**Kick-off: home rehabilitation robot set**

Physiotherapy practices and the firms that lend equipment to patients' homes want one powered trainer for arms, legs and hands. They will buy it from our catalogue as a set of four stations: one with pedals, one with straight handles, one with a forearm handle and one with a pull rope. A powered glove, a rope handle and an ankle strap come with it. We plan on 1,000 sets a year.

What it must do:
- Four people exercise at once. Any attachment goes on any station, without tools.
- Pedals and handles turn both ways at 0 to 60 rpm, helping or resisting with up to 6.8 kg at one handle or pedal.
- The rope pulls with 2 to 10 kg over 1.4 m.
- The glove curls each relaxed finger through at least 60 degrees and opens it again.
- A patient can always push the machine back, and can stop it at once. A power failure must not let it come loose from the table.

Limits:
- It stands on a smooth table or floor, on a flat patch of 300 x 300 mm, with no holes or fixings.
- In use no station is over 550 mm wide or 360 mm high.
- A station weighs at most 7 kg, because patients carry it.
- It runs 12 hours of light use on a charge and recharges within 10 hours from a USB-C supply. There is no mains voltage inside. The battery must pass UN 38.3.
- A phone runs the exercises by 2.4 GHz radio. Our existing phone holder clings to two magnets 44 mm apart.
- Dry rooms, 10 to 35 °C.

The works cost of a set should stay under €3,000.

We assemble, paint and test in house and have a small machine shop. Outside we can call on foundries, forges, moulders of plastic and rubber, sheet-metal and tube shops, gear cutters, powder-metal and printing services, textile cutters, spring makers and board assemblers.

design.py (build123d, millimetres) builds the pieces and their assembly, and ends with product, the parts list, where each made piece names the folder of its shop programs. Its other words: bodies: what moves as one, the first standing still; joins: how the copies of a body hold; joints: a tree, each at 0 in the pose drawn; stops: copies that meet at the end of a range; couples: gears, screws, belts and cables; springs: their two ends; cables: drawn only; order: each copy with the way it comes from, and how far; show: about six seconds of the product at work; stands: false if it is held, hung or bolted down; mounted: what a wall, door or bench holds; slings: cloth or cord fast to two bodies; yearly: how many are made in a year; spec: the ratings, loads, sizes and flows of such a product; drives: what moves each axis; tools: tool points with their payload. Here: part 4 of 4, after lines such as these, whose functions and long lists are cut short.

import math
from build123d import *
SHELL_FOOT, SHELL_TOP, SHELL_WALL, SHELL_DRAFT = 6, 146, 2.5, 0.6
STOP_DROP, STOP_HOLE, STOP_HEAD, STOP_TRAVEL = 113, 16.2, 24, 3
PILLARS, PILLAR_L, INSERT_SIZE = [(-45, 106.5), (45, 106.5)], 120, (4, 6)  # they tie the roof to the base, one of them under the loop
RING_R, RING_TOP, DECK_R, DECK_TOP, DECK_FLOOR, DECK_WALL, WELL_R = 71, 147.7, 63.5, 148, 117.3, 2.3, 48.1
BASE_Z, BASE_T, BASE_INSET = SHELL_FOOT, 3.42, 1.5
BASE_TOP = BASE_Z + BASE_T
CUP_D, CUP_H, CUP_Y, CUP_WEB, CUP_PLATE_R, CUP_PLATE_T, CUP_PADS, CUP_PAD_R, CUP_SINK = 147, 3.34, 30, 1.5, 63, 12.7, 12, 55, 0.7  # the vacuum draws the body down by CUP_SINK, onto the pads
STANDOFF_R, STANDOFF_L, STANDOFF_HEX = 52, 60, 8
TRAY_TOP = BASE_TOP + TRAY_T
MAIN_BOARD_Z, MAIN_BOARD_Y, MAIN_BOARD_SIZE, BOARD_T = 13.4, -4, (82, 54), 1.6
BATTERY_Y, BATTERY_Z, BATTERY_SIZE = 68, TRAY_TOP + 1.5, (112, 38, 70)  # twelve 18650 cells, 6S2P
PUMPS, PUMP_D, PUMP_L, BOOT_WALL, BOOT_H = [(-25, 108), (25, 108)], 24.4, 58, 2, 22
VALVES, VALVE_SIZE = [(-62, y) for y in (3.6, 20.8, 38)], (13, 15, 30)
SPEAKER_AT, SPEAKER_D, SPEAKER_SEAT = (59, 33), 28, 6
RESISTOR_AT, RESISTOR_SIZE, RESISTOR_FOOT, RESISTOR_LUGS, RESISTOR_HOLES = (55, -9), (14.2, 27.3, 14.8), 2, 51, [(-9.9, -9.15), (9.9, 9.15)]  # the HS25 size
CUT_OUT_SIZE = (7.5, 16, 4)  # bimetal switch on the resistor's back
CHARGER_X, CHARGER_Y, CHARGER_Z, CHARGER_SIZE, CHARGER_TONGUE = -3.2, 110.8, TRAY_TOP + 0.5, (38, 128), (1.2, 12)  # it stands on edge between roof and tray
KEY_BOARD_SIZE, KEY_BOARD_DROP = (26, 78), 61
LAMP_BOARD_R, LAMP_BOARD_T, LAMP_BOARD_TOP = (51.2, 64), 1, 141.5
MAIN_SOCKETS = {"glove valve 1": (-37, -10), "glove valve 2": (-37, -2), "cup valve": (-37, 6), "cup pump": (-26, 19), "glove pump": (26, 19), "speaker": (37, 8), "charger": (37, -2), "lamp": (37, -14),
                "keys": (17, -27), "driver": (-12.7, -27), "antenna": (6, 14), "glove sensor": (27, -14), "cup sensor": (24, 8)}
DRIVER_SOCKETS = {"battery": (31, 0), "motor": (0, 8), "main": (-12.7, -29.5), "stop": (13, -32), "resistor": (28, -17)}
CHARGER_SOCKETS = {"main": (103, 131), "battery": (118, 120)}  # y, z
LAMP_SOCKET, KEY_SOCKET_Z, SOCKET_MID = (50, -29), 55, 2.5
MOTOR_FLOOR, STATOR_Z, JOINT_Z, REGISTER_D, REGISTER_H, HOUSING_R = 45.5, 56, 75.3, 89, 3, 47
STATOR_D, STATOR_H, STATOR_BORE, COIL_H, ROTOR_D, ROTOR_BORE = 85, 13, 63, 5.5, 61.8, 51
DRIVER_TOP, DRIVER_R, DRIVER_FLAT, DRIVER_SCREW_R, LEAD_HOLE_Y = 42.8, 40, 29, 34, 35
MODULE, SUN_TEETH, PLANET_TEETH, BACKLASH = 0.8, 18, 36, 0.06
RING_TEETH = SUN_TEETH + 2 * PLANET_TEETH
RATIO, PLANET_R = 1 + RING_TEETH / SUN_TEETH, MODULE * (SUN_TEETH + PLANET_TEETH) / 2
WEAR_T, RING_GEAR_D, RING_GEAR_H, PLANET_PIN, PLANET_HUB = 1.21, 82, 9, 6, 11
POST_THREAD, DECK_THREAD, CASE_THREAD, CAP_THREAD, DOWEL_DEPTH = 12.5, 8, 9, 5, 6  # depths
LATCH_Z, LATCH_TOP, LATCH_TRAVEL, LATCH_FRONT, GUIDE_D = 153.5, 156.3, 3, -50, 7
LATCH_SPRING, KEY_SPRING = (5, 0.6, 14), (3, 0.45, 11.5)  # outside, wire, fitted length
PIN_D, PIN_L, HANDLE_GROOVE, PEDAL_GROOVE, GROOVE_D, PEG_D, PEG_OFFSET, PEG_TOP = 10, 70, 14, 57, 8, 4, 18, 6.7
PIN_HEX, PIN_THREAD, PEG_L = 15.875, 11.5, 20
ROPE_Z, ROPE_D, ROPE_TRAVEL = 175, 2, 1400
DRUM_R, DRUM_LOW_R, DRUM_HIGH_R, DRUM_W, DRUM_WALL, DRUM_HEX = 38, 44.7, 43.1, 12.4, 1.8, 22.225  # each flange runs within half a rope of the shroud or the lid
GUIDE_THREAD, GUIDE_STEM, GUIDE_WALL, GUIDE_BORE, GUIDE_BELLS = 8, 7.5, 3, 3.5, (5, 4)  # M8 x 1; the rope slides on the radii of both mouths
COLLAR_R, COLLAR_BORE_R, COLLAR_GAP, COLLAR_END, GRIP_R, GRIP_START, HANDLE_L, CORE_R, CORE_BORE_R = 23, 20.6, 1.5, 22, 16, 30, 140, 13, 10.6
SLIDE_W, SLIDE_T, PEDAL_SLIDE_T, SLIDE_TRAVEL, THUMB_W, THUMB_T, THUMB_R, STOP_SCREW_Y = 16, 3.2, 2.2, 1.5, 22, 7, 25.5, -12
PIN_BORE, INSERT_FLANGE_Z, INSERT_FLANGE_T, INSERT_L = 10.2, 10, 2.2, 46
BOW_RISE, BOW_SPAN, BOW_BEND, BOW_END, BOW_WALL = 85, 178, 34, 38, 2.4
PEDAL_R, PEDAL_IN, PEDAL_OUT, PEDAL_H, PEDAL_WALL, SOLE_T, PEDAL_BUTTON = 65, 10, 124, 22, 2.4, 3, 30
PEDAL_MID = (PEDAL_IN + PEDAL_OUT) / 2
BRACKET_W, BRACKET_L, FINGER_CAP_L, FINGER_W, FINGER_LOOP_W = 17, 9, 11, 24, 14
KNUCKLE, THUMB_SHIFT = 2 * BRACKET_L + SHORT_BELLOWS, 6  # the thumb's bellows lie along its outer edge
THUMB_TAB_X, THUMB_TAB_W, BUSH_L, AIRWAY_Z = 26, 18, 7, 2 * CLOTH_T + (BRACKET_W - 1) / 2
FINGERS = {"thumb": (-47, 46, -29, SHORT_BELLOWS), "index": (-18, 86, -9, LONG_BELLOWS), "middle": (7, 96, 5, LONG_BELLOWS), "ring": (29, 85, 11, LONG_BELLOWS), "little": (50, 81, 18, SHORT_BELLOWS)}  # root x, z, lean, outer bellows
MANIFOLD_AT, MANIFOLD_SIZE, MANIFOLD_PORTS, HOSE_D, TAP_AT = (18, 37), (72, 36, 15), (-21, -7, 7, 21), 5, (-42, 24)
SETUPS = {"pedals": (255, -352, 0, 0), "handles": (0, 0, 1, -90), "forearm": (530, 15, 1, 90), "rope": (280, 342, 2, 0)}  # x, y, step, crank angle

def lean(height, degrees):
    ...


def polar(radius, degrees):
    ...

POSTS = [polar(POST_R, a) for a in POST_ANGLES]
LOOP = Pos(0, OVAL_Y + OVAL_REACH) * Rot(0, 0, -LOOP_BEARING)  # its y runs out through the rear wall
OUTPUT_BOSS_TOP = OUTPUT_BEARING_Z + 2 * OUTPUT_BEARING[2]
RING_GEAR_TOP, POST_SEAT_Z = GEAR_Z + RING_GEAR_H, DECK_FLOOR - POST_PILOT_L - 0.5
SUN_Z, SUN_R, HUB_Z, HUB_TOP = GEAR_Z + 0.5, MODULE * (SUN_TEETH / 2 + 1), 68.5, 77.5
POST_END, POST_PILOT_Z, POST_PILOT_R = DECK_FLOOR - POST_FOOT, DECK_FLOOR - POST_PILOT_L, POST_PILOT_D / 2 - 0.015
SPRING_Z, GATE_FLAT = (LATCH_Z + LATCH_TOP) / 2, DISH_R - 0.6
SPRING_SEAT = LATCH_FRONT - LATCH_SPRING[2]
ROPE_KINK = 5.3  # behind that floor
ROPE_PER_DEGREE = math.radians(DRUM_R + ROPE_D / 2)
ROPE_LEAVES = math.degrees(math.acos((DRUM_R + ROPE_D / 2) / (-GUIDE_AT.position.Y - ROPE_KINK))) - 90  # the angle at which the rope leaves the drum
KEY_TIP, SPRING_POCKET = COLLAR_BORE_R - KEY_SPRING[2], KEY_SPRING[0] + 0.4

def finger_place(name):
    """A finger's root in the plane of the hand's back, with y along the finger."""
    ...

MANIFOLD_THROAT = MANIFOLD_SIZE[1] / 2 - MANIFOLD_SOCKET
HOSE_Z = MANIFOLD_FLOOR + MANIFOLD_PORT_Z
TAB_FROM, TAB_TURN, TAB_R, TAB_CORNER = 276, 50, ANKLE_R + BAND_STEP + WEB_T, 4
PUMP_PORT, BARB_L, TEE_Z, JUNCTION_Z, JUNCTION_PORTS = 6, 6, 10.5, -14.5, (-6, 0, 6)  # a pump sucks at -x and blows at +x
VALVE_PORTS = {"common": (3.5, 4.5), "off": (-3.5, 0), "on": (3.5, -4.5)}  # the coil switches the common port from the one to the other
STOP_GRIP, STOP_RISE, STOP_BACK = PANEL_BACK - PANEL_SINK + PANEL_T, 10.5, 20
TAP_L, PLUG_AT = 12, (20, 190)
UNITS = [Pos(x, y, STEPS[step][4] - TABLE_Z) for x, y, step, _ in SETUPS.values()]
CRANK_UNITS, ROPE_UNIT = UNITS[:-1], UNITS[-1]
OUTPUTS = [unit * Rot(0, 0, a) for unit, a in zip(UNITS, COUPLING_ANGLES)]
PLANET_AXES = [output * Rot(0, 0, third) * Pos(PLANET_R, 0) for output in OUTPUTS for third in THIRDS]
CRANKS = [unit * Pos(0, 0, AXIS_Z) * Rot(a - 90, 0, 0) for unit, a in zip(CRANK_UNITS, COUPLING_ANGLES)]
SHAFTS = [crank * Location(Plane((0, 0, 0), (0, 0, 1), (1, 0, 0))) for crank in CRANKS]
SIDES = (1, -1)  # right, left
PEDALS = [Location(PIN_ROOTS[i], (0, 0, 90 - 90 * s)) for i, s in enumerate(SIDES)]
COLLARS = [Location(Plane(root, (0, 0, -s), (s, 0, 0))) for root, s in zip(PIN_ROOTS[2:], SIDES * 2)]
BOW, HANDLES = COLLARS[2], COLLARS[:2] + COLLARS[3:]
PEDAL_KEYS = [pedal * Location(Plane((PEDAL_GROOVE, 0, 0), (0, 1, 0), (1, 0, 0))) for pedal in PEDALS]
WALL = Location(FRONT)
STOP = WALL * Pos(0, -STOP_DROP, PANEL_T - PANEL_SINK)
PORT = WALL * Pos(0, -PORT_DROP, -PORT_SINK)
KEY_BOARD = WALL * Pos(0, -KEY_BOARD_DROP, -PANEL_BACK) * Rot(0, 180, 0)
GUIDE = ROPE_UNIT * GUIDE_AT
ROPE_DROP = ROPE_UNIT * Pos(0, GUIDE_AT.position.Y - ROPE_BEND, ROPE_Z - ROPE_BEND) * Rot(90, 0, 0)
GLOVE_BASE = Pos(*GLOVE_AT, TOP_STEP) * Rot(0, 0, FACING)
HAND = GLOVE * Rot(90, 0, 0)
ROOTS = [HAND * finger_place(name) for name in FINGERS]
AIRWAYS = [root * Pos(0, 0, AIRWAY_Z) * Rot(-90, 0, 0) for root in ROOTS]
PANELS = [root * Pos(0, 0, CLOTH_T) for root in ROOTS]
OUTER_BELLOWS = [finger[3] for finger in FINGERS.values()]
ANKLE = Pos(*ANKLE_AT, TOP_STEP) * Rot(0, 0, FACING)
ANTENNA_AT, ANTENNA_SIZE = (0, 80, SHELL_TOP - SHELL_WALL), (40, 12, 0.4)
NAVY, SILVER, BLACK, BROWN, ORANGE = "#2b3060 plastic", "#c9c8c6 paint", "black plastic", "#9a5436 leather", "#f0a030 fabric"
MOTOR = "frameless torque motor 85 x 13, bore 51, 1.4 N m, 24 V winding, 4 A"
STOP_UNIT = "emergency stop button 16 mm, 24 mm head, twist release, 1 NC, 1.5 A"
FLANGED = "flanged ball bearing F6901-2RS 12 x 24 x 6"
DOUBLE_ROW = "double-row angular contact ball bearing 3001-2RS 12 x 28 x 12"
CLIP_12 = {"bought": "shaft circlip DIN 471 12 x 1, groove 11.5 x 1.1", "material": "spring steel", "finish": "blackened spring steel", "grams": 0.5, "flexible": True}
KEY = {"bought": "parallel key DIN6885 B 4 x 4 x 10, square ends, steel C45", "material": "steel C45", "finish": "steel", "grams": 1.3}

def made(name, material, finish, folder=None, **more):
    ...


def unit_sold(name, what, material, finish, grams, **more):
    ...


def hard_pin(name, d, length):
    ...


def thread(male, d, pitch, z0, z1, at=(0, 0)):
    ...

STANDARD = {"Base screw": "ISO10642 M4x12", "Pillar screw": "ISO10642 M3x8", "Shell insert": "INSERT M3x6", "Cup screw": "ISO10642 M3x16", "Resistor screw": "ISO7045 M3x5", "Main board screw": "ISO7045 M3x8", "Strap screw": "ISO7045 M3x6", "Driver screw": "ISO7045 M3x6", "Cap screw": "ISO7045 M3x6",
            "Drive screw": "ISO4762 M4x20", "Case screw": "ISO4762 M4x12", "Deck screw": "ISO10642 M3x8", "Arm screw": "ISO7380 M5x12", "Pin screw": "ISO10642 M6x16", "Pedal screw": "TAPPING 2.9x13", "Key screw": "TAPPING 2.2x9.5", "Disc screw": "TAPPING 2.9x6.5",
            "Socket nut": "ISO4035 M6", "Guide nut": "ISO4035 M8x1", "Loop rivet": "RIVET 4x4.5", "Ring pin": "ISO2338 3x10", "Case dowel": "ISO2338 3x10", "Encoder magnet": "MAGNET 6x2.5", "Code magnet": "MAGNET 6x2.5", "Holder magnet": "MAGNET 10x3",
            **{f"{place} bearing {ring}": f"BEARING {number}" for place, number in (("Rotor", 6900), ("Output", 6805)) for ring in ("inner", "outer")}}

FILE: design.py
PIECES = {
    **made("Key panel", "acrylic", "#0c0c0e plastic", inside="#35d8d0 plastic"),  # two-layer engraving sheet, black on translucent
    **made("Light ring", "PC", "#5ff2f5 plastic"),
    **made("Shell", "ABS", SILVER), **made("Glove socket", "acetal (POM)", BLACK), **made("Carrying loop", "leather", BROWN),
    **made("Deck gasket", "foam", "black foam"), **made("Deck", "PA6-GF30", "dark grey plastic"), **made("Base plate", "aluminium 5052-H32", "aluminium"),
    **made("Suction cup", "rubber NBR", "black rubber"), **made("Cup plate", "aluminium 6061-T6", "aluminium"), **made("Tray", "ABS V0", BLACK), **made("Pump boot", "silicone", "grey rubber"), **made("Battery strap", "aluminium 5052-H32", "aluminium"),
    **{k: v for name in ("Main", "Driver", "Charger", "Key", "Lamp") for k, v in made(f"{name} board", "FR4", "green").items()},
    **made("Motor housing", "aluminium A380", "aluminium"), **made("Gear housing", "aluminium A380", "aluminium", threads=[thread(False, 6, 1, POST_SEAT_Z, DECK_FLOOR - POST_THREAD, p) for p in POSTS]),
    **made("Rotor shaft", "case-hardening steel 16MnCr5", "steel"), **made("Rotor hub", "aluminium 6061-T6", "aluminium"), **made("Magnet holder", "aluminium 6061-T6", "aluminium"), **made("Wear plate", "stainless spring steel 301", "stainless steel"),
    **made("Ring gear", "sintered steel", "steel"), **made("Planet", "sintered steel", "steel"), **made("Carrier", "structural steel S355", "steel"), **made("Output shaft", "alloy steel 42CrMo4", "blackened steel"),
    **made("Post", "stainless steel 303", "stainless steel", threads=[thread(True, 6, 1, POST_END, POST_PILOT_Z - 2)]),
    **made("Spigot housing", "aluminium A380", "#2b3060 paint"), **made("Coupling shaft", "alloy steel 42CrMo4", "blackened steel"), **made("Coupling disc", "structural steel S355", "zinc steel"),
    **made("Latch slider", "PA6-GF30", NAVY), **made("Latch spring", "stainless steel 304", "stainless steel"), **made("Lid", "PC-ABS", NAVY), **made("Crank cap", "PC-ABS", NAVY), **made("Rope cap", "PC-ABS", NAVY),
    **made("Driving mitre gear", "case-hardening steel 16MnCr5", "steel", "mitre_gear"), **made("Driven mitre gear", "case-hardening steel 16MnCr5", "steel", "mitre_gear"),
    **made("Gear case", "aluminium A380", "aluminium"), **made("Cross shaft", "alloy steel 42CrMo4", "blackened steel"),
    **made("Crank arm", "sintered steel", "blackened steel"), **made("Crank pin", "alloy steel 42CrMo4", "nickel"),
    **made("Disc shell", "ABS", NAVY), **made("Disc face", "ABS", NAVY), **made("Drum hub", "steel C45", "blackened steel"), **made("Drum", "acetal (POM)", "white plastic"),
    **made("Rope guide", "aluminium 6061-T6", "black anodised aluminium", threads=[thread(True, GUIDE_THREAD, 1, -GUIDE_STEM, -2)]),
    **made("Handle core", "PC-ABS", SILVER), **made("Grip", "TPE", "#74746f rubber"), **made("Handle insert", "acetal (POM)", BLACK), **made("Handle key", "PA6-GF30", "#c9c8c6 plastic"), **made("Key spring", "stainless steel 304", "stainless steel"),
    **made("Forearm front", "PC-ABS", SILVER), **made("Forearm back", "PC-ABS", SILVER), **made("Forearm sleeve", "rubber EPDM", "#62625e rubber"), **made("Drive plate", "structural steel S355", "zinc steel"),
    **made("Pedal top", "PP-GF30", NAVY), **made("Pedal base", "PA6-GF30", NAVY), **made("Pedal key", "PA6-GF30", NAVY), **made("Pedal strap", "leather", BROWN), **made("Pedal ballast", "mild steel S235", "zinc steel"),
    **made("Glove cuff", "fabric", "black fabric"), **made("Glove back", "fabric", ORANGE), **made("Long finger", "fabric", ORANGE), **made("Short finger", "fabric", ORANGE), **made("Thumb panel", "fabric", ORANGE), **made("Finger loop", "fabric", ORANGE),
    **made("Long bellows", "PVC", "#1c1a20 plastic", flexible=True), **made("Short bellows", "PVC", "#1c1a20 plastic", flexible=True), **made("Finger bracket", "ABS", "#403a4a plastic"), **made("Finger cap", "ABS", "#403a4a plastic"),
    **made("Distributor", "ABS", "#37333f plastic"), **made("Distributor floor", "ABS", "#37333f plastic"), **made("Hose bush", "PVC", "#1c1a20 plastic"),
    **made("Handle tube", "PVC", NAVY), **made("Handle foam", "foam", "#222222 foam"), **made("Handle webbing", "fabric", "#3c3c3c fabric"),
    **made("Ankle cuff", "foam", "#242424 fabric"), **made("Ankle band", "fabric", "#505050 fabric"), **made("Ankle tab", "fabric", "#505050 fabric"),
    **{name: {"bought": size} for name, size in STANDARD.items()},
    **hard_pin("Planet pin", PLANET_PIN, 16), **hard_pin("Peg", PEG_D, PEG_L),
    **unit_sold("Drive pin", "hardened locating pin 5 m6 x 14 with a conical point, steel", "hardened steel, 60 HRC", "ground steel", 1.9),
    **unit_sold("Stator stack", MOTOR, "laminated silicon steel", "steel", 164), **unit_sold("Stator windings", MOTOR, "copper, potted", "copper", 168), **unit_sold("Rotor", MOTOR, "steel ring with neodymium magnets", "nickel", 120),
    **unit_sold("Coupling bearing outer", DOUBLE_ROW, "bearing steel", "steel", 22), **unit_sold("Coupling bearing inner", DOUBLE_ROW, "bearing steel", "steel", 10),
    **unit_sold("Crank magnet", "neodymium ring magnet 17 x 12 x 5, N42, magnetised across its diameter", "neodymium magnet", "nickel", 4.2),
    **unit_sold("Crank bearing outer", FLANGED, "bearing steel", "steel", 9), **unit_sold("Crank bearing inner", FLANGED, "bearing steel", "steel", 3.5),
    "Coupling circlip": CLIP_12, "Crank circlip": CLIP_12, "Coupling key": KEY, "Crank key": KEY,
    **unit_sold("Rotor circlip", "shaft circlip DIN 471 10 x 1, groove 9.6 x 1.1", "spring steel", "blackened spring steel", 0.35, flexible=True),
    **unit_sold("Arm washer", "large or penny washer ISO7093 M5, 15 x 1, zinc steel", "mild steel", "zinc steel", 1.2), **unit_sold("Disc washer", "large or penny washer ISO7093 M3, 9 x 0.8, zinc steel", "mild steel", "zinc steel", 0.35),
    **unit_sold("Standoff", "brass pillar M4 x 60, hexagon of 8, tapped at both ends", "brass", "brass", 26, threads=[thread(False, 4, 0.7, 0, 10), thread(False, 4, 0.7, STANDOFF_L, STANDOFF_L - 10)]),

    **unit_sold("Pillar", "brass pillar M3 x 120, hexagon of 5.5, male and female", "brass", "brass", 27, threads=[thread(False, 3, 0.5, 0, 8), thread(True, 3, 0.5, PILLAR_L, PILLAR_L + INSERT_SIZE[1])]),
    **unit_sold("Cup tee", "hose barb tee M5, hose 2.5 mm, brass, with seal", "brass", "brass", 6, threads=[thread(True, 5, 0.8, 0, -3)]),
    **unit_sold("Grommet", "rubber grommet for a 6 mm hole, 6 x 4, 1.5 mm panel", "rubber", "black rubber", 0.23, flexible=True),
    **unit_sold("Hose junction", "four-way hose junction, 4 mm socket and three 2.5 mm barbs", "TPU", "black rubber", 1.2),
    **unit_sold("Brake resistor", "aluminium-housed resistor HS25, 12 ohm, 25 W", "aluminium", "gold", 14),
    **unit_sold("Thermal switch", "bimetal thermal cut-out KSD9700, 70 C, normally closed, 5 A, insulated case", "PBT", "white plastic", 1.5),
    **unit_sold("Battery", "lithium-ion battery pack 6S2P 18650, 22.2 V 6.4 Ah, 10 A, with protection board and thermistor, charging at up to 3 A", "lithium-ion cells", "blue plastic", 620),
    **unit_sold("Air pump", "diaphragm air pump 370, 12 V 3 W, +100 to -60 kPa, with check valve and filter", "steel and ABS", "zinc steel", 62),
    **unit_sold("Air valve", "miniature 3/2 solenoid air valve 12 V 1 W", "steel and PBT", "white plastic", 15),
    **unit_sold("Speaker", "Mylar speaker, 28 across, 8 ohm 0.5 W", "zinc steel", "black", 5.5), **unit_sold("Antenna", "self-adhesive flexible antenna 2.4 GHz, 3 dBi, with U.FL lead", "polyimide", "black", 1),
    **unit_sold("Stop switch", STOP_UNIT, "pa6", BLACK, 7, threads=[thread(True, 16, 1, -12, -0.5)]), **unit_sold("Stop button", STOP_UNIT, "pa6", "#f01818 plastic", 4), **unit_sold("Stop nut", STOP_UNIT, "pa6", "grey plastic", 1, threads=[thread(False, 16, 1, 0, 3)]),
    **unit_sold("Rope", "braided polyethylene cord 2 mm, 1.6 m", "cord", "black", 5), **unit_sold("Hook", "snap hook 30 x 3, stainless, 25 kg", "stainless steel", "chrome", 3.5),
    **unit_sold("Thumb tap", "plastic stopcock for 5 mm hose", "PC", "white plastic", 2), **unit_sold("Glove plug", "quick-coupling plug 3.5 mm with O-ring, for 5 mm hose", "acetal", BLACK, 1),
    **unit_sold("Handle ring", "welded D-ring 25 x 3", "stainless steel", "chrome", 4.5), **unit_sold("Ankle ring", "welded D-ring 38 x 3", "stainless steel", "chrome", 6),
    **{k: v for name, grams in (("Low", 8000), ("Middle", 17000), ("Top", 19000)) for k, v in unit_sold(f"{name} step", "display plinth, painted MDF", "MDF", "#e4e4e4 paint", grams, prop=True).items()},
}

X, Y, Z, BACK_X, FORWARD, BELOW = (1, 0, 0), (0, 1, 0), (0, 0, 1), (-1, 0, 0), (0, -1, 0), (0, 0, -1)
bodies, joints, joins, stops, couples, springs, slings, drives, tools, cables, flows, order = {"frame": ["Base plate-1"]}, [], [], [], [], [], [], [], [], [], [], []


def point(frame, *local):
    return list((frame * Pos(*local)).position)


def way(frame, *local):
    return list((frame * Pos(*local)).position - frame.position)


def named(k):
    """Names the copies of a piece that belong to the k-th of its owners."""
    return lambda piece, count=0: [f"{piece}-{k * count + i + 1}" for i in range(count)] if count else f"{piece}-{k + 1}"


def joint(name, kind, on, parts, frame, axis, **more):
    bodies[name] = parts
    joints.append({"name": name, "type": kind, "on": on, "moves": name, "at": point(frame, 0, 0, 0), "axis": axis, **more})


def join(how, host, *parts):
    joins.extend([part, host, how] for part in parts)


def put(parts, side=None, travel=60, **more):
    return {"put": [parts] if isinstance(parts, str) else parts, **({"from": list(side), "travel": travel} if side else {}), **more}


def group(name, *steps):
    return {"group": name, "steps": list(steps)}


def rings(n, place, i):
    return [n(f"{place} bearing {ring}", 2)[i] for ring in ("outer", "inner")]


def drive_unit(k, name, driven):
    """Motor, planetary stage and coupling of one body; returns its four groups' steps."""
    n, unit, output, rotor = named(k), UNITS[k], driven if k == len(CRANKS) else f"{name} coupling", f"{name} rotor"
    joint(output, "hinge", "frame", [n("Output shaft"), n("Carrier"), *n("Planet pin", 3), *n("Drive pin", 3), *n("Output bearing inner", 2), n("Coupling shaft"), n("Coupling disc"), n("Coupling key"), n("Coupling circlip"), n("Coupling bearing inner")], unit * Pos(0, 0, OUTPUT_BOSS_TOP), Z)
    joint(rotor, "hinge", "frame", [n("Rotor shaft"), n("Rotor hub"), n("Rotor"), n("Rotor circlip"), n("Magnet holder"), n("Encoder magnet"), *n("Rotor bearing inner", 2)], unit * Pos(0, 0, STATOR_Z), Z)
    couples.append({"follows": rotor, "drive": output, "ratio": RATIO, "between": [n("Rotor shaft"), n("Planet", 3)[0]]})
    for i, planet in enumerate(n("Planet", 3)):
        joint(f"{name} planet {i + 1}", "hinge", output, [planet], PLANET_AXES[3 * k + i] * Pos(0, 0, SUN_Z + 4), Z)
        couples.append({"follows": f"{name} planet {i + 1}", "drive": output, "ratio": -RING_TEETH / PLANET_TEETH, "between": [planet, n("Ring gear")]})
    drives.append({"joint": driven, "by": [n("Stator stack"), n("Rotor")], "rated": 7, "peak": 12, "speed": 360, "brake": False})
    join("glue", n("Motor housing"), n("Stator stack"))
    join("snap", n("Motor housing"), n("Grommet"))
    join("glue", n("Rotor hub"), n("Rotor"))
    join("glue", n("Magnet holder"), n("Rotor shaft"), n("Encoder magnet"))  # this magnet is magnetised across its diameter
    join("press", n("Motor housing"), *n("Rotor bearing outer", 2))  # every pressed bearing ring also gets retaining compound
    join("press", n("Rotor shaft"), n("Rotor hub"), *n("Rotor bearing inner", 2))
    join("press", n("Gear housing"), n("Ring gear"), n("Ring pin"), *n("Output bearing outer", 2))
    join("press", n("Output shaft"), n("Carrier"), *n("Drive pin", 3), *n("Output bearing inner", 2))
    join("press", n("Carrier"), *n("Planet pin", 3))
    return [
        group(f"{name} rotor", put(n("Rotor shaft")), put(n("Rotor hub"), BELOW), put(n("Rotor"), BELOW), put(n("Magnet holder"), BELOW), put(n("Encoder magnet"), BELOW)),
        group(f"{name} carrier", put(n("Carrier")), put(n("Planet pin", 3), BELOW)),
        group(f"{name} gear head", put(n("Gear housing")), put(rings(n, "Output", 1), BELOW), put(rings(n, "Output", 0), BELOW), put(n("Ring gear"), BELOW), put(n("Ring pin"), BACK_X, 20), put(n("Output shaft"), Z), put(n("Drive pin", 3), Z), put(f"@{name} carrier", BELOW), put(n("Planet", 3), BELOW), put(n("Post", 3), Z)),
        group(f"{name} drive", put(n("Motor housing")), put(n("Grommet"), BELOW, 10), put(rings(n, "Rotor", 0), Z), put(rings(n, "Rotor", 1), Z), put([n("Stator stack"), n("Stator windings")], Z), put(f"@{name} rotor", Z), put(n("Rotor circlip"), BELOW), put(n("Driver board"), BELOW), put(n("Driver screw", 3), BELOW), put(n("Wear plate"), Z), put(f"@{name} gear head", Z))]


def body_unit(k, name):
    """Base, shell and deck round the drive."""
    n, unit = named(k), UNITS[k]
    out, inward, rearward = way(WALL, 0, 0, 1), way(WALL, 0, 0, -1), way(LOOP, 0, 1, 0)
    joint(f"{name} stop", "slide", "frame", [n("Stop button")], unit * STOP, inward, range=[0, STOP_TRAVEL])  # it latches when pressed, and a twist lets it go
    join("press", n("Shell"), *n("Shell insert", 2))
    join("glue", n("Brake resistor"), n("Thermal switch"))
    join("glue", n("Cup plate"), n("Suction cup"))  # bonded over the whole face
    join("press", n("Tray"), *n("Pump boot", 2))
    join("glue", n("Tray"), n("Speaker"), *n("Air valve", 3))  # each sits in its pocket on tape or a dab of silicone, and can be pulled off
    joins.extend([pump, boot, "press"] for pump, boot in zip(n("Air pump", 2), n("Pump boot", 2)))
    join("glue", n("Shell"), n("Key panel"), n("Key board"), n("Antenna"), *n("Holder magnet", 2))  # panel, board and antenna by adhesive film
    join("glue", n("Shell"), n("Charger board"))
    join("press", n("Glove socket"), n("Hose junction"))
    join("glue", n("Light ring"), n("Lamp board"), n("Deck gasket"))
    return [
        group(f"{name} shell", put(n("Shell")), put(n("Key panel"), out), put([n("Stop switch"), n("Stop button")], out), put(n("Stop nut"), inward, 25), put(n("Glove socket"), out), put(n("Socket nut"), inward, 25), put(n("Hose junction"), inward, 25), put(n("Key board"), inward, 25),
              put([n("Antenna"), *n("Holder magnet", 2)], BELOW, 150), put(n("Carrying loop"), rearward), put(n("Loop rivet", 2)[0], Z), put(n("Loop rivet", 2)[1], rearward, 12),
              put(n("Charger board"), path=[[0, -5, 0], [0, 0, -150]]), put(n("Shell insert", 2), BELOW, 150), put(n("Pillar", 2), BELOW, 150)),
        group(f"{name} lamp", put(n("Light ring")), put(n("Lamp board"), BELOW), put(n("Deck gasket"), Z)),
        group(f"{name} cup", put(n("Cup plate")), put(n("Suction cup"), BELOW), put(n("Cup tee"), Z)),
        group(f"{name} body", put(n("Base plate")), put(n("Base screw", 4), BELOW), put(n("Standoff", 4), Z), put(f"@{name} cup", BELOW), put(n("Cup screw", 4), BELOW), put(n("Tray"), Z, 80), put(n("Brake resistor"), Z, 80), put(n("Resistor screw", 2), Z, 80), put(n("Thermal switch"), Z, 80),
              put(n("Main board"), Z, 80), put(n("Main board screw", 4), Z, 80), put([n("Battery"), n("Speaker"), *n("Pump boot", 2), *n("Air valve", 3)], Z, 80), put(n("Air pump", 2), Z, 80), put(n("Battery strap"), Z, 90), put(n("Strap screw", 2), Z, 90),
              put(f"@{name} drive", Z, 80), put(n("Drive screw", 4), Z, 100), put(f"@{name} shell", Z, 170), put(n("Pillar screw", 2), BELOW), put(f"@{name} lamp", Z), put(n("Deck"), Z), put(n("Deck screw", 3), Z))]


def module_base(k, name):
    """What the crank and rope modules share; returns the first steps of building one."""
    n, unit, latch = named(k), UNITS[k], f"{name} latch"
    joint(latch, "slide", "frame", [n("Latch slider")], unit * Pos(0, 0, SPRING_Z), FORWARD, range=[0, LATCH_TRAVEL])
    stops.extend({"joint": latch, "at": end, "between": [n("Latch slider"), n("Spigot housing")]} for end in (0, LATCH_TRAVEL))
    springs.append({"copy": n("Latch spring"), "from": ["frame", point(unit, 0, SPRING_SEAT, SPRING_Z)], "to": [latch, point(unit, 0, LATCH_FRONT, SPRING_Z)]})
    join("press", n("Spigot housing"), n("Coupling bearing outer"))
    join("press", n("Coupling shaft"), n("Coupling disc"), n("Coupling bearing inner"))
    join("glue", n("Spigot housing"), n("Code magnet"))
    order.append(group(f"{name} coupling", put(n("Coupling shaft")), put(n("Coupling disc"), Z)))
    return [put(n("Spigot housing")), put([n("Coupling bearing outer"), n("Coupling bearing inner")], Z), put(n("Code magnet"), Z), put(f"@{name} coupling", BELOW), put(n("Coupling key"), path=[way(OUTPUTS[k], 5, 0, 0), [0, 0, 40]])]


def latch_steps(k):
    n = named(k)
    return [put(n("Latch slider"), Z), put(n("Latch spring"), Z)]


def crank_module(k, name):
    n, unit, crank = named(k), UNITS[k], f"{name} crank"
    turning = [n("Cross shaft"), n("Driven mitre gear"), n("Crank key"), n("Crank magnet"), *n("Crank circlip", 3), *n("Disc washer", 4), *n("Disc screw", 4),
               *(c for piece in ("Crank bearing inner", "Disc shell", "Disc face", "Crank arm", "Arm washer", "Arm screw", "Crank pin", "Pin screw", "Peg") for c in n(piece, 2))]
    joint(crank, "hinge", "frame", turning, CRANKS[k], X)
    bodies[f"{name} coupling"].append(n("Driving mitre gear"))
    couples.append({"follows": f"{name} coupling", "drive": crank, "ratio": 1, "between": [n("Driving mitre gear"), n("Driven mitre gear")]})
    join("glue", n("Gear case"), *n("Crank bearing outer", 2))
    join("press", n("Cross shaft"), *n("Crank bearing inner", 2), *n("Crank arm", 2))
    join("glue", n("Cross shaft"), n("Crank magnet"))
    join("press", n("Spigot housing"), *n("Case dowel", 2))
    join("glue", n("Crank cap"), n("Lid"))  # on removable tape, so that the cap's screws can be reached
    left_clip, gear_clip, right_clip = n("Crank circlip", 3)
    discs = []
    for i, s in enumerate(SIDES):
        m, side = named(2 * k + i), (s, 0, 0)
        join("press", m("Crank arm"), m("Peg"))
        join("glue", m("Disc shell"), m("Disc face"))  # solvent-welded on the whole rim and the ribs
        order.append(group(f"{name} arm {i + 1}", put(m("Crank arm")), put([m("Crank pin"), m("Peg")], side), put(m("Pin screw"), (-s, 0, 0))))
        order.append(group(f"{name} disc {i + 1}", put(m("Disc shell")), put(f"@{name} arm {i + 1}", side), put(m("Disc washer", 2), side), put(m("Disc screw", 2), side)))
        discs += [put(f"@{name} disc {i + 1}", side), put(m("Arm washer"), side), put(m("Arm screw"), side), put(m("Disc face"), side, 90)]
    order.append(group(f"{name} shaft", put(n("Cross shaft")), put(n("Crank key"), way(SHAFTS[k], 1, 0, 0), 20)))
    order.append(group(f"{name} gear case", put(n("Gear case")), put(n("Driven mitre gear"), path=[[-6, 0, 0], [0, 0, -60]]), put(f"@{name} shaft", BACK_X, 160), put(gear_clip, X, 100), put(rings(n, "Crank", 0), X, 80), put(rings(n, "Crank", 1), BACK_X, 80), put(right_clip, X, 80), put(left_clip, BACK_X, 80), put(n("Crank magnet"), X, 80)))
    return [put(n("Driving mitre gear"), Z), put(n("Coupling circlip"), Z), put(n("Case dowel", 2), Z), *latch_steps(k), put(f"@{name} gear case", Z), put(n("Case screw", 4), Z), put(n("Crank cap"), Z), put(n("Cap screw", 4), Z), put(n("Lid"), Z), *discs]


def rope_module(k, name):
    n, drum = named(k), f"{name} drum"
    bodies[drum] += ["Drum hub-1", "Drum-1", "Rope-1"]
    joint("rope hook", "cord", "frame", ["Hook-1"], ROPE_DROP, BELOW, range=[0, ROPE_TRAVEL])
    couples.append({"follows": "rope hook", "drive": drum, "ratio": -ROPE_PER_DEGREE, "drum": "Drum-1"})
    next(j for j in joints if j["name"] == drum)["range"] = [-ROPE_TRAVEL / ROPE_PER_DEGREE, 0]
    tools.append({"on": "Hook-1", "at": point(ROPE_DROP, 0, -22.5, 0), "payload_kg": 10})
    join("glue", "Rope cap-1", n("Lid"))  # on removable tape, so that the rope can be changed
    join("overmould", "Drum hub-1", "Drum-1")
    order.append(group("drum", put("Drum hub-1"), put("Drum-1", Z)))  # it is moulded round the hub, not pushed on
    join("tie", "Drum-1", "Rope-1")
    leaves, heading = point(ROPE_UNIT, *polar(DRUM_R + ROPE_D / 2, ROPE_LEAVES), ROPE_Z), [*polar(1, ROPE_LEAVES - 90), 0]
    kink = (-2.5 * heading[0], 0, 2.5 * heading[1] - ROPE_KINK)
    order.append(group("rope cap", put("Rope cap-1"), put("Rope guide-1", way(GUIDE, 0, 0, 1), 20), put("Guide nut-1", way(GUIDE, 0, 0, -1), 6)))
    cables.append({"d": ROPE_D, "finish": "black", "through": [["frame", leaves, heading], ["frame", point(GUIDE, *kink), heading], ["frame", point(GUIDE, 0, 0, 2.5 - ROPE_KINK), FORWARD], ["frame", point(GUIDE, 0, 0, 0), FORWARD],
                                                                ["frame", point(ROPE_DROP, 0, 0, 0), BELOW], ["rope hook", point(ROPE_DROP, 0, -2, 0), BELOW]]})
    return [*latch_steps(k), put("@drum", Z), put(n("Coupling circlip"), Z), put("Rope-1", in_place="wound"), put("@rope cap", Z), put(n("Cap screw", 4), Z), put("Hook-1", FORWARD), put(n("Lid"), Z)]


def accessory_key(name, on, key, spring, holder, frame):
    joint(name, "slide", on, [key], frame, way(frame, 0, 1, 0), range=[0, SLIDE_TRAVEL])
    bodies[on].append(spring)
    springs.append({"copy": spring, "from": [on, point(frame, 0, KEY_TIP + KEY_SPRING[2], 0)], "to": [name, point(frame, 0, KEY_TIP, 0)]})
    return {key: way(frame, 0, SLIDE_TRAVEL, 0)}


def pedal(i, name):
    n, frame = named(i), PEDALS[i]
    joint(name, "hinge", "pedals crank", [n("Pedal base"), n("Pedal ballast"), n("Pedal top"), n("Pedal strap"), *n("Pedal screw", 4)], frame * Pos(PEDAL_MID / 2, 0), X, holds_by="hand")
    tools.append({"on": n("Pedal top"), "at": point(frame, PEDAL_MID, 0, PEDAL_H), "payload_kg": 6.8})
    join("glue", n("Pedal base"), n("Pedal ballast"))
    stops.extend({"joint": f"{name} key", "at": end, "between": [n("Pedal key"), n(piece)]} for end, piece in ((0, "Pedal base"), (SLIDE_TRAVEL, "Pedal top")))
    order.append(group(f"{name} top", put(n("Pedal top")), put(n("Pedal strap"), in_place="threaded")))
    return accessory_key(f"{name} key", name, n("Pedal key"), n("Key spring"), n("Pedal base"), PEDAL_KEYS[i]), [put(n("Pedal base")), put(n("Pedal ballast"), Z), put(n("Pedal key"), Z), put(n("Key spring"), Z), put(f"@{name} top", Z), put(n("Pedal screw", 4), BELOW)]


def handle(i, name, crank):
    n, frame, spring = named(i), COLLARS[i], f"Key spring-{len(PEDALS) + i + 1}"
    inward, front, hub = way(frame, 0, 0, -1), FORWARD, [n("Handle insert"), n("Key screw")]
    if frame is BOW:
        bodies[crank] += ["Forearm front-1", "Forearm back-1", "Forearm sleeve-1", "Drive plate-1", *hub]
        join("weld", "Forearm back-1", "Forearm front-1")
        join("glue", "Drive plate-1", "Forearm back-1", "Forearm front-1")
        join("press", "Forearm back-1", "Forearm sleeve-1")  # stretched over both welded halves
        tools.append({"on": "Forearm sleeve-1", "at": point(frame, BOW_SPAN / 2, 0, BOW_RISE), "payload_kg": 6.8})  # it carries torque on pin and peg, and is swung by software within 90 degrees each way of the crank magnet's zero
        order.append(group(f"{name} latch", put(hub[0]), put(n("Handle key"), front), put(hub[1], inward), put(spring, Y), put("Drive plate-1", inward)))
        steps = [put("Forearm back-1"), put(f"@{name} latch", front), put("Forearm front-1", front), put("Forearm sleeve-1", along="Forearm back-1")]
    else:
        m = named(HANDLES.index(frame))
        joint(name, "hinge", crank, [m("Handle core"), m("Grip"), *hub], frame * Pos(0, 0, INSERT_L / 2), X, holds_by="hand")
        join("press", m("Handle core"), hub[0], m("Grip"))  # the insert is only a push fit: the key, standing in the core's window, locks it
        tools.append({"on": m("Grip"), "at": point(frame, 0, 0, (GRIP_START + HANDLE_L) / 2), "payload_kg": 6.8})
        steps = [put(m("Handle core")), put(m("Grip"), way(frame, 0, 0, 1), 120), put(hub[0], inward), put(spring, front), put(n("Handle key"), front), put(hub[1], inward)]
    return accessory_key(f"{name} key", crank if frame is BOW else name, n("Handle key"), spring, hub[0], frame * Pos(0, 0, HANDLE_GROOVE)), steps


ACCESSORIES = {"pedals": ("right pedal", "left pedal"), "handles": ("right handle", "left handle"), "forearm": ("forearm handle", "idle handle")}
STEP_NAMES = ["Low step-1", "Middle step-1", "Top step-1"]
order += [put(step, Z, 900) for step in STEP_NAMES]
for k, (name, (_, _, step, _)) in enumerate(SETUPS.items()):
    order += drive_unit(k, name, f"{name} crank" if name in ACCESSORIES else f"{name} drum") + body_unit(k, name)
    module = module_base(k, name) + (crank_module if name in ACCESSORIES else rope_module)(k, name)
    order.append(group(f"{name} 0", *module, put(f"@{name} body", BELOW, aside={f"Latch slider-{k + 1}": [0, -LATCH_TRAVEL, 0]})))
    for i, accessory in enumerate(ACCESSORIES.get(name, ())):
        pressed, steps = pedal(i, accessory) if name == "pedals" else handle(2 * k + i - len(PEDALS), accessory, f"{name} crank")
        order.append(group(f"{name} {i + 1}", *steps, put(f"@{name} {i}", (-SIDES[i], 0, 0), 90, aside=pressed)))
    order.append(put(f"@{name} {len(ACCESSORIES.get(name, ()))}", Z, 700))
    join("rests", STEP_NAMES[step], f"Suction cup-{k + 1}")  # in use the cup is sucked fast, with 950 N at -60 kPa


def lead(frame, d, finish, *corners, body="frame"):
    """A cable or hose along a polyline whose corners are rounded to a little over three diameters."""
    spots = [Vector(*corner) for corner in corners]
    ways = [(b - a).normalized() for a, b in zip(spots, spots[1:])]
    through = [(spots[0], ways[0])]
    for spot, before, after in zip(spots[1:], ways, ways[1:]):
        reach = lean(3.2 * d, before.get_angle(after) / 2)
        through += [(spot - before * reach, before), (spot + after * reach, after)]
    through.append((spots[-1], ways[-1]))
    spaced = [a for a, b in zip(through, through[1:]) if (b[0] - a[0]).length > 1] + through[-1:]
    cables.append({"d": d, "finish": finish, "through": [[body, point(frame, *spot), way(frame, *heading)] for spot, heading in spaced]})


def glove():
    panels = ["Thumb panel-1", "Long finger-1", "Long finger-2", "Long finger-3", "Short finger-1"]
    outer_bellows = ["Short bellows-6", "Long bellows-1", "Long bellows-2", "Long bellows-3", "Short bellows-7"]
    fingers = []
    for i, (name, size, panel, bellows) in enumerate(zip(FINGERS, OUTER_BELLOWS, panels, outer_bellows)):
        n, tip = named(i), way(ROOTS[i], 0, 1, 0)
        root, knuckle = n("Finger bracket", 2)
        joint(name, "hinge", "frame", [bellows, n("Finger loop"), n("Finger cap")], PANELS[i] * Pos(0, KNUCKLE), way(ROOTS[i], -1, 0, 0), range=[0, 70], flexes=bellows)  # the finger curls along both bellows, not about one line
        slings.append([panel, "frame", name])
        drives.append({"joint": name, "by": [knuckle, bellows], "rated": 0.1, "peak": 0.12, "speed": 45, "brake": False})  # 1 bar in the bellows; all five share the body's pump
        flows.append({"of": "air", "bar": 1, "in": point(AIRWAYS[i], 0, 0, BRACKET_L - 3), "out": point(AIRWAYS[i], 0, 0, KNUCKLE + size), "bore": 3})
        join("glue", root, n("Hose bush"))
        join("glue", n("Short bellows"), root, knuckle)
        join("glue", bellows, knuckle, n("Finger cap"))
        join("glue", panel, root, knuckle, n("Finger cap"))
        join("sew", panel, "Glove back-1", n("Finger loop"), n("Short bellows"), bellows)  # a thread round each plain band ties the bellows down
        join("glue", n("Finger cap"), n("Finger loop"))
        order.append(group(f"{name} actuator", put(root), put(n("Hose bush"), way(ROOTS[i], 0, -1, 0), 20), *(put(part, tip, 20) for part in (n("Short bellows"), knuckle, bellows, n("Finger cap"))),
                           put(panel, way(HAND, 0, 0, -1), 20), put(n("Finger loop"), way(HAND, 0, 0, -1), 20)))
        fingers.append(f"@{name} actuator")
    join("sew", "Glove cuff-1", "Glove back-1")
    join("glue", "Distributor floor-1", "Glove cuff-1", "Distributor-1")
    join("rests", "Top step-1", "Glove cuff-1")
    back = way(HAND, 0, 0, 1)
    order.append(group("glove", put("Glove cuff-1"), put("Glove back-1", back), *(put(finger, back) for finger in fingers), put("Distributor floor-1", back), put("Distributor-1", back)))
    order.extend([put("@glove", Z, 250), put("Thumb tap-1", back, 40), put("Glove plug-1", Z)])
    (x, z), half = MANIFOLD_AT, MANIFOLD_THROAT
    inlet = lambda name, y: point(finger_place(name), 0, y, AIRWAY_Z)
    for port, name in zip(MANIFOLD_PORTS, list(FINGERS)[1:]):
        lead(HAND, HOSE_D, HOSE, (x + port, z + half, HOSE_Z), (x + port, z + half + 14, HOSE_Z), inlet(name, -10), inlet(name, 5))
    low, (tap_x, tap_z) = HOSE_D / 2 - 1, TAP_AT
    lead(HAND, HOSE_D, HOSE, (x + MANIFOLD_PORTS[0], z - half, HOSE_Z), (x + MANIFOLD_PORTS[0], low, HOSE_Z), (tap_x, low, HOSE_Z), (tap_x, tap_z - TAP_L / 2, HOSE_Z))
    lead(HAND, HOSE_D, HOSE, (tap_x, tap_z + TAP_L / 2, HOSE_Z), inlet("thumb", -10), inlet("thumb", 5))
    port = (GLOVE_BASE.inverse() * HAND * Pos(x + MANIFOLD_PORTS[-1], z - half, HOSE_Z)).position
    lead(GLOVE_BASE, HOSE_D, HOSE, port, (port.X, port.Y - 2, 4), (port.X + 26, port.Y + 13, 4), (PLUG_AT[0], 110, 4), (*PLUG_AT, 4))  # supply hose


HOSE, TUBING = "black rubber", "#dfe6ea rubber"
glove()
join("press", "Handle tube-1", "Handle foam-1")
join("linked", "Handle webbing-1", "Handle ring-1")
join("rests", "Handle tube-1", "Handle webbing-1")  # the webbing runs through the tube, where its ends overlap and are stitched
join("tie", "Ankle ring-1", "Ankle band-1")  # the ring is stitched into a fold of the band
join("sew", "Ankle band-1", "Ankle cuff-1", "Ankle tab-1")
join("rests", "Top step-1", "Handle foam-1", "Ankle cuff-1")
order += [group("rope handle", put("Handle tube-1"), put("Handle foam-1", X, 150), put("Handle ring-1", Y), put("Handle webbing-1", in_place="threaded")),
          group("ankle strap", put("Ankle cuff-1"), put("Ankle ring-1", way(ANKLE, 1, 0, 0)), put("Ankle band-1", in_place="wound"), put("Ankle tab-1", way(ANKLE, *polar(1, TAB_FROM + TAB_TURN / 2), 0))),
          put("@rope handle", Z), put("@ankle strap", Z, 90)]


def harness(unit):
    """The leads and hoses of one body."""
    # Each lead has all the cores of its plug. Those to the shell, its charger and the lamp are cut 150 longer than they run here, so that these lift off
    main_top, pack_top, plugs = MAIN_BOARD_Z + BOARD_T, BATTERY_Z + BATTERY_SIZE[2], DRIVER_TOP - BOARD_T - SOCKET_MID
    up_from_main = lambda name, z=31: [(*MAIN_SOCKETS[name], main_top), (*MAIN_SOCKETS[name], z)]
    into_charger = lambda name, x: [(across, *CHARGER_SOCKETS[name]) for across in (x, CHARGER_X + BOARD_T)]
    on_driver = lambda name, dx=0, dy=0: (DRIVER_SOCKETS[name][0] + dx, DRIVER_SOCKETS[name][1] + dy, plugs)
    lead(unit, 4, "red rubber", (44, 54, pack_top), (44, 54, 99), (64, 20, 99), (66, 0, plugs), on_driver("battery"))
    lead(unit, 3, "red rubber", (32, 82, pack_top), (32, 82, CHARGER_SOCKETS["battery"][1]), *into_charger("battery", 32))
    lead(unit, 2, "grey rubber", *up_from_main("charger"), (58, 8, 31), (56, 34, CHARGER_SOCKETS["main"][1]), *into_charger("main", 24))
    for s, (x, y) in zip((-1, 0, 1), (polar(0.95, a) for a in (210, 90, 330))):  # they leave the VH plug 16.5 under the board, and turn clear of the main board's parts
        pin = (DRIVER_SOCKETS["motor"][0] + 3.96 * s, DRIVER_SOCKETS["motor"][1])
        lead(unit, 1.6, "yellow rubber", (x, LEAD_HOLE_Y + y, STATOR_Z - COIL_H), (x, LEAD_HOLE_Y + y, 23.5), (*pin, 18.7), (*pin, DRIVER_TOP - BOARD_T))
    x, y = MAIN_SOCKETS["driver"]
    lead(unit, 3, "grey rubber", (x, y, main_top + SOCKET_MID), (x, -52, main_top + SOCKET_MID), (x, -52, plugs), on_driver("main"))
    for s in (-1, 1):
        tab = point(STOP, 3.5 * s, 0, -STOP_BACK)
        lead(unit, 1.4, "red rubber", tab, (tab[0], tab[1] + 3, tab[2]), on_driver("stop", s, -10), on_driver("stop", s))
    (x, y), lug_z, switch_z = RESISTOR_AT, BASE_TOP + RESISTOR_SIZE[2] / 2 + 1, BASE_TOP + RESISTOR_SIZE[2] + CUT_OUT_SIZE[2] / 2
    from_lug = lambda s, z: [(x, y + s * (RESISTOR_LUGS / 2 - 2), height) for height in (lug_z, z)]
    to_chopper = lambda s: [on_driver("resistor", dx, 1.25 * s) for dx in (18, 0)]
    lead(unit, 1.6, "white rubber", *from_lug(1, 25), *to_chopper(1))
    lead(unit, 1.6, "white rubber", *from_lug(-1, switch_z), (x + 1.8, y - CUT_OUT_SIZE[1] / 2, switch_z))  # the thermal switch lies in series with the resistor
    lead(unit, 1.6, "white rubber", (x - 1.8, y - CUT_OUT_SIZE[1] / 2, switch_z), (x - 1.8, y - 16, switch_z), (x - 1.8, y - 16, plugs), *to_chopper(-1))
    x, y, _ = point(KEY_BOARD, 0, KEY_SOCKET_Z - SHELL_TOP + KEY_BOARD_DROP, BOARD_T)
    lead(unit, 3, "grey rubber", *up_from_main("keys", 33), (MAIN_SOCKETS["keys"][0], -50, 33), (x, -50, KEY_SOCKET_Z), (x, y, KEY_SOCKET_Z))
    lead(unit, 3, "grey rubber", *up_from_main("lamp"), (*LAMP_SOCKET, 31), (*LAMP_SOCKET, LAMP_BOARD_TOP - LAMP_BOARD_T))
    lead(unit, 1.2, "black rubber", *up_from_main("antenna", 27), (52, 15, 27), (60, 30, 115), (18, ANTENNA_AT[1], 125), (18, ANTENNA_AT[1], ANTENNA_AT[2] - ANTENNA_SIZE[2]))
    x, y = SPEAKER_AT[0] - 8, SPEAKER_AT[1] - 10
    lead(unit, 2, "white rubber", *up_from_main("speaker"), (x, y, 31), (x, y, TRAY_TOP + SPEAKER_SEAT + 1))
    for name, (x, y) in zip(("glove valve 1", "glove valve 2", "cup valve"), VALVES):
        lead(unit, 2, "blue rubber", *up_from_main(name), (x + VALVE_SIZE[0] / 2, y - 3, 31))
    for name, s, (x, y) in zip(("cup pump", "glove pump"), (-1, 1), PUMPS):
        lead(unit, 2, "blue rubber", *up_from_main(name), (49 * s, 30, 31), (49 * s, 38, 90), (49 * s, 84, 90), (40 * s, 95, 90), (40 * s, 95, 40), (x + s * polar(PUMP_D / 2, 41)[0], y - polar(PUMP_D / 2, 41)[1], 40))
    rise = lambda x, y, tip, z: [(x, y, tip), (x, y, z)]
    valve = lambda i, port, z: rise(VALVES[i][0] + VALVE_PORTS[port][0], VALVES[i][1] + VALVE_PORTS[port][1], TRAY_TOP + VALVE_SIZE[2] + BARB_L, z)
    pump = lambda i, s, z: rise(PUMPS[i][0] + s * PUMP_PORT, PUMPS[i][1], TRAY_TOP + 3 + PUMP_L + BARB_L, z)[::-1]
    junction = lambda i, z: rise(*point(PORT, JUNCTION_PORTS[i], -5.5 - BARB_L, JUNCTION_Z), z)[::-1]
    tee = BASE_Z + TEE_Z
    lead(unit, 4, TUBING, (-4 - BARB_L, CUP_Y, tee), (-44, 27, tee), (-45, 20, 62), *valve(2, "common", 62)[::-1])  # the cup keeps its vacuum without power, behind the pump's check valve; the coil vents it
    lead(unit, 3, TUBING, (4 + BARB_L, CUP_Y, tee), (29, 28, tee), (29, 28, 36), *up_from_main("cup sensor", 36)[::-1])
    lead(unit, 4, TUBING, *valve(2, "off", 97), *pump(0, -1, 97))
    lead(unit, 4, TUBING, *valve(0, "common", 108), (-42, 50, 108), *pump(1, 1, 108))  # both coils on: the pump fills the glove; both off: it empties it, and without power the glove vents through it
    lead(unit, 4, TUBING, *valve(1, "common", 92), (-41, 38, 92), *pump(1, -1, 92))
    lead(unit, 4, TUBING, *valve(0, "on", 104), (-43, -42, 104), *junction(0, 104))
    lead(unit, 4, TUBING, *valve(1, "off", 92), (-60, -22, 92), (-32, -50, 92), *junction(1, 92))
    x = MAIN_SOCKETS["glove sensor"][0]
    lead(unit, 3, TUBING, *up_from_main("glove sensor", 33), (x, -48, 33), (x, -48, 62), *junction(2, 95))


# Supply rails of each body:
#   pack, 22.2 V 7 A: battery -> 4 mm lead -> driver (fuse 7 A, bridge, brake chopper). Charged to 24.75 V at 1 A from USB-C, 15 V 2 A, by the charger board (fuse 2 A) and its 3 mm lead, which also carries the thermistor.
#   standby, 5 V: a micropower regulator on the driver -> link lead -> key board. All other rails are off, at 0.15 mA from the pack, until a touch on a key wakes the 12 V step-down; the main board then holds it on, and lets go to switch off.
#   12 V 2 A: step-down on the driver -> link lead -> main board -> the cup's pump (0.25 A) and valve (0.1 A), each on its own transistor and lead.
#   stop rail, 12 V: taken through the stop button's closed contact (two 1.4 mm wires). It feeds the bridge's gate drivers, the glove's pump and two valves, and the coil of a relay on the driver that shorts the motor's windings when it drops out, so a press stops the motor and vents the glove in hardware.
#   5 V 1 A: step-down on the main board -> lamp board, key board and speaker. 3.3 V: a regulator each on the driver and the main board -> controllers and sensors.
# Motor (4 A rated, 7 A peak): three half bridges on the driver, three 1.6 mm wires. Encoder: on the driver, under the rotor's magnet. Brake resistor: chopper on the driver, two 1.6 mm wires, through the thermal switch.
# Pressure and motion sensors: on the main board. Touch keys: on the key board, by its lead. Hall sensors for the module's code and the crank's angle: on the lamp board, by its lead. Antenna: coaxial lead to the main board.
for unit in UNITS:
    harness(unit)

curled = lambda angle: {name: angle for name in FINGERS}
cranked = lambda turns: {"pedals crank": -360 * turns, "right pedal": 360 * turns, "left pedal": 360 * turns, "handles crank": -360 * turns, "right handle": 360 * turns, "left handle": 360 * turns}

product = {
    "name": "UniGym home rehabilitation robot, four set-ups",
    "yearly": 1000,
    "pieces": PIECES, "bodies": bodies, "joins": joins, "joints": joints, "stops": stops, "couples": couples, "springs": springs, "slings": slings, "drives": drives, "tools": tools, "cables": cables, "order": order,
    "stands": False, "mounted": STEP_NAMES,  # nothing is bolted down: the steps stand free, and in use each body's vacuum cup holds it to a floor or table
    "show": [{"light": True, "seconds": 0.5},
             {"move": {**cranked(0.5), "forearm crank": 80, "idle handle": -80, "rope drum": -140, **curled(65)}, "seconds": 1.5, "steady": True},
             {"move": {**cranked(1), "forearm crank": -80, "idle handle": 80, "rope drum": 0, **curled(0)}, "seconds": 1.5, "steady": True},
             {"move": {**cranked(1.5), "forearm crank": 80, "idle handle": -80, "rope drum": -140, **curled(65)}, "seconds": 1.5, "steady": True},
             {"move": {**cranked(2), "forearm crank": 0, "idle handle": 0, "rope drum": 0, **curled(0)}, "seconds": 1.5, "steady": True}],
    "spec": {"flows": flows, "volts": 22.2,  # the pack's; the main, lamp and key boards hang on its step-downs
             "run_hours": 12,
             "grams": 21000},
}
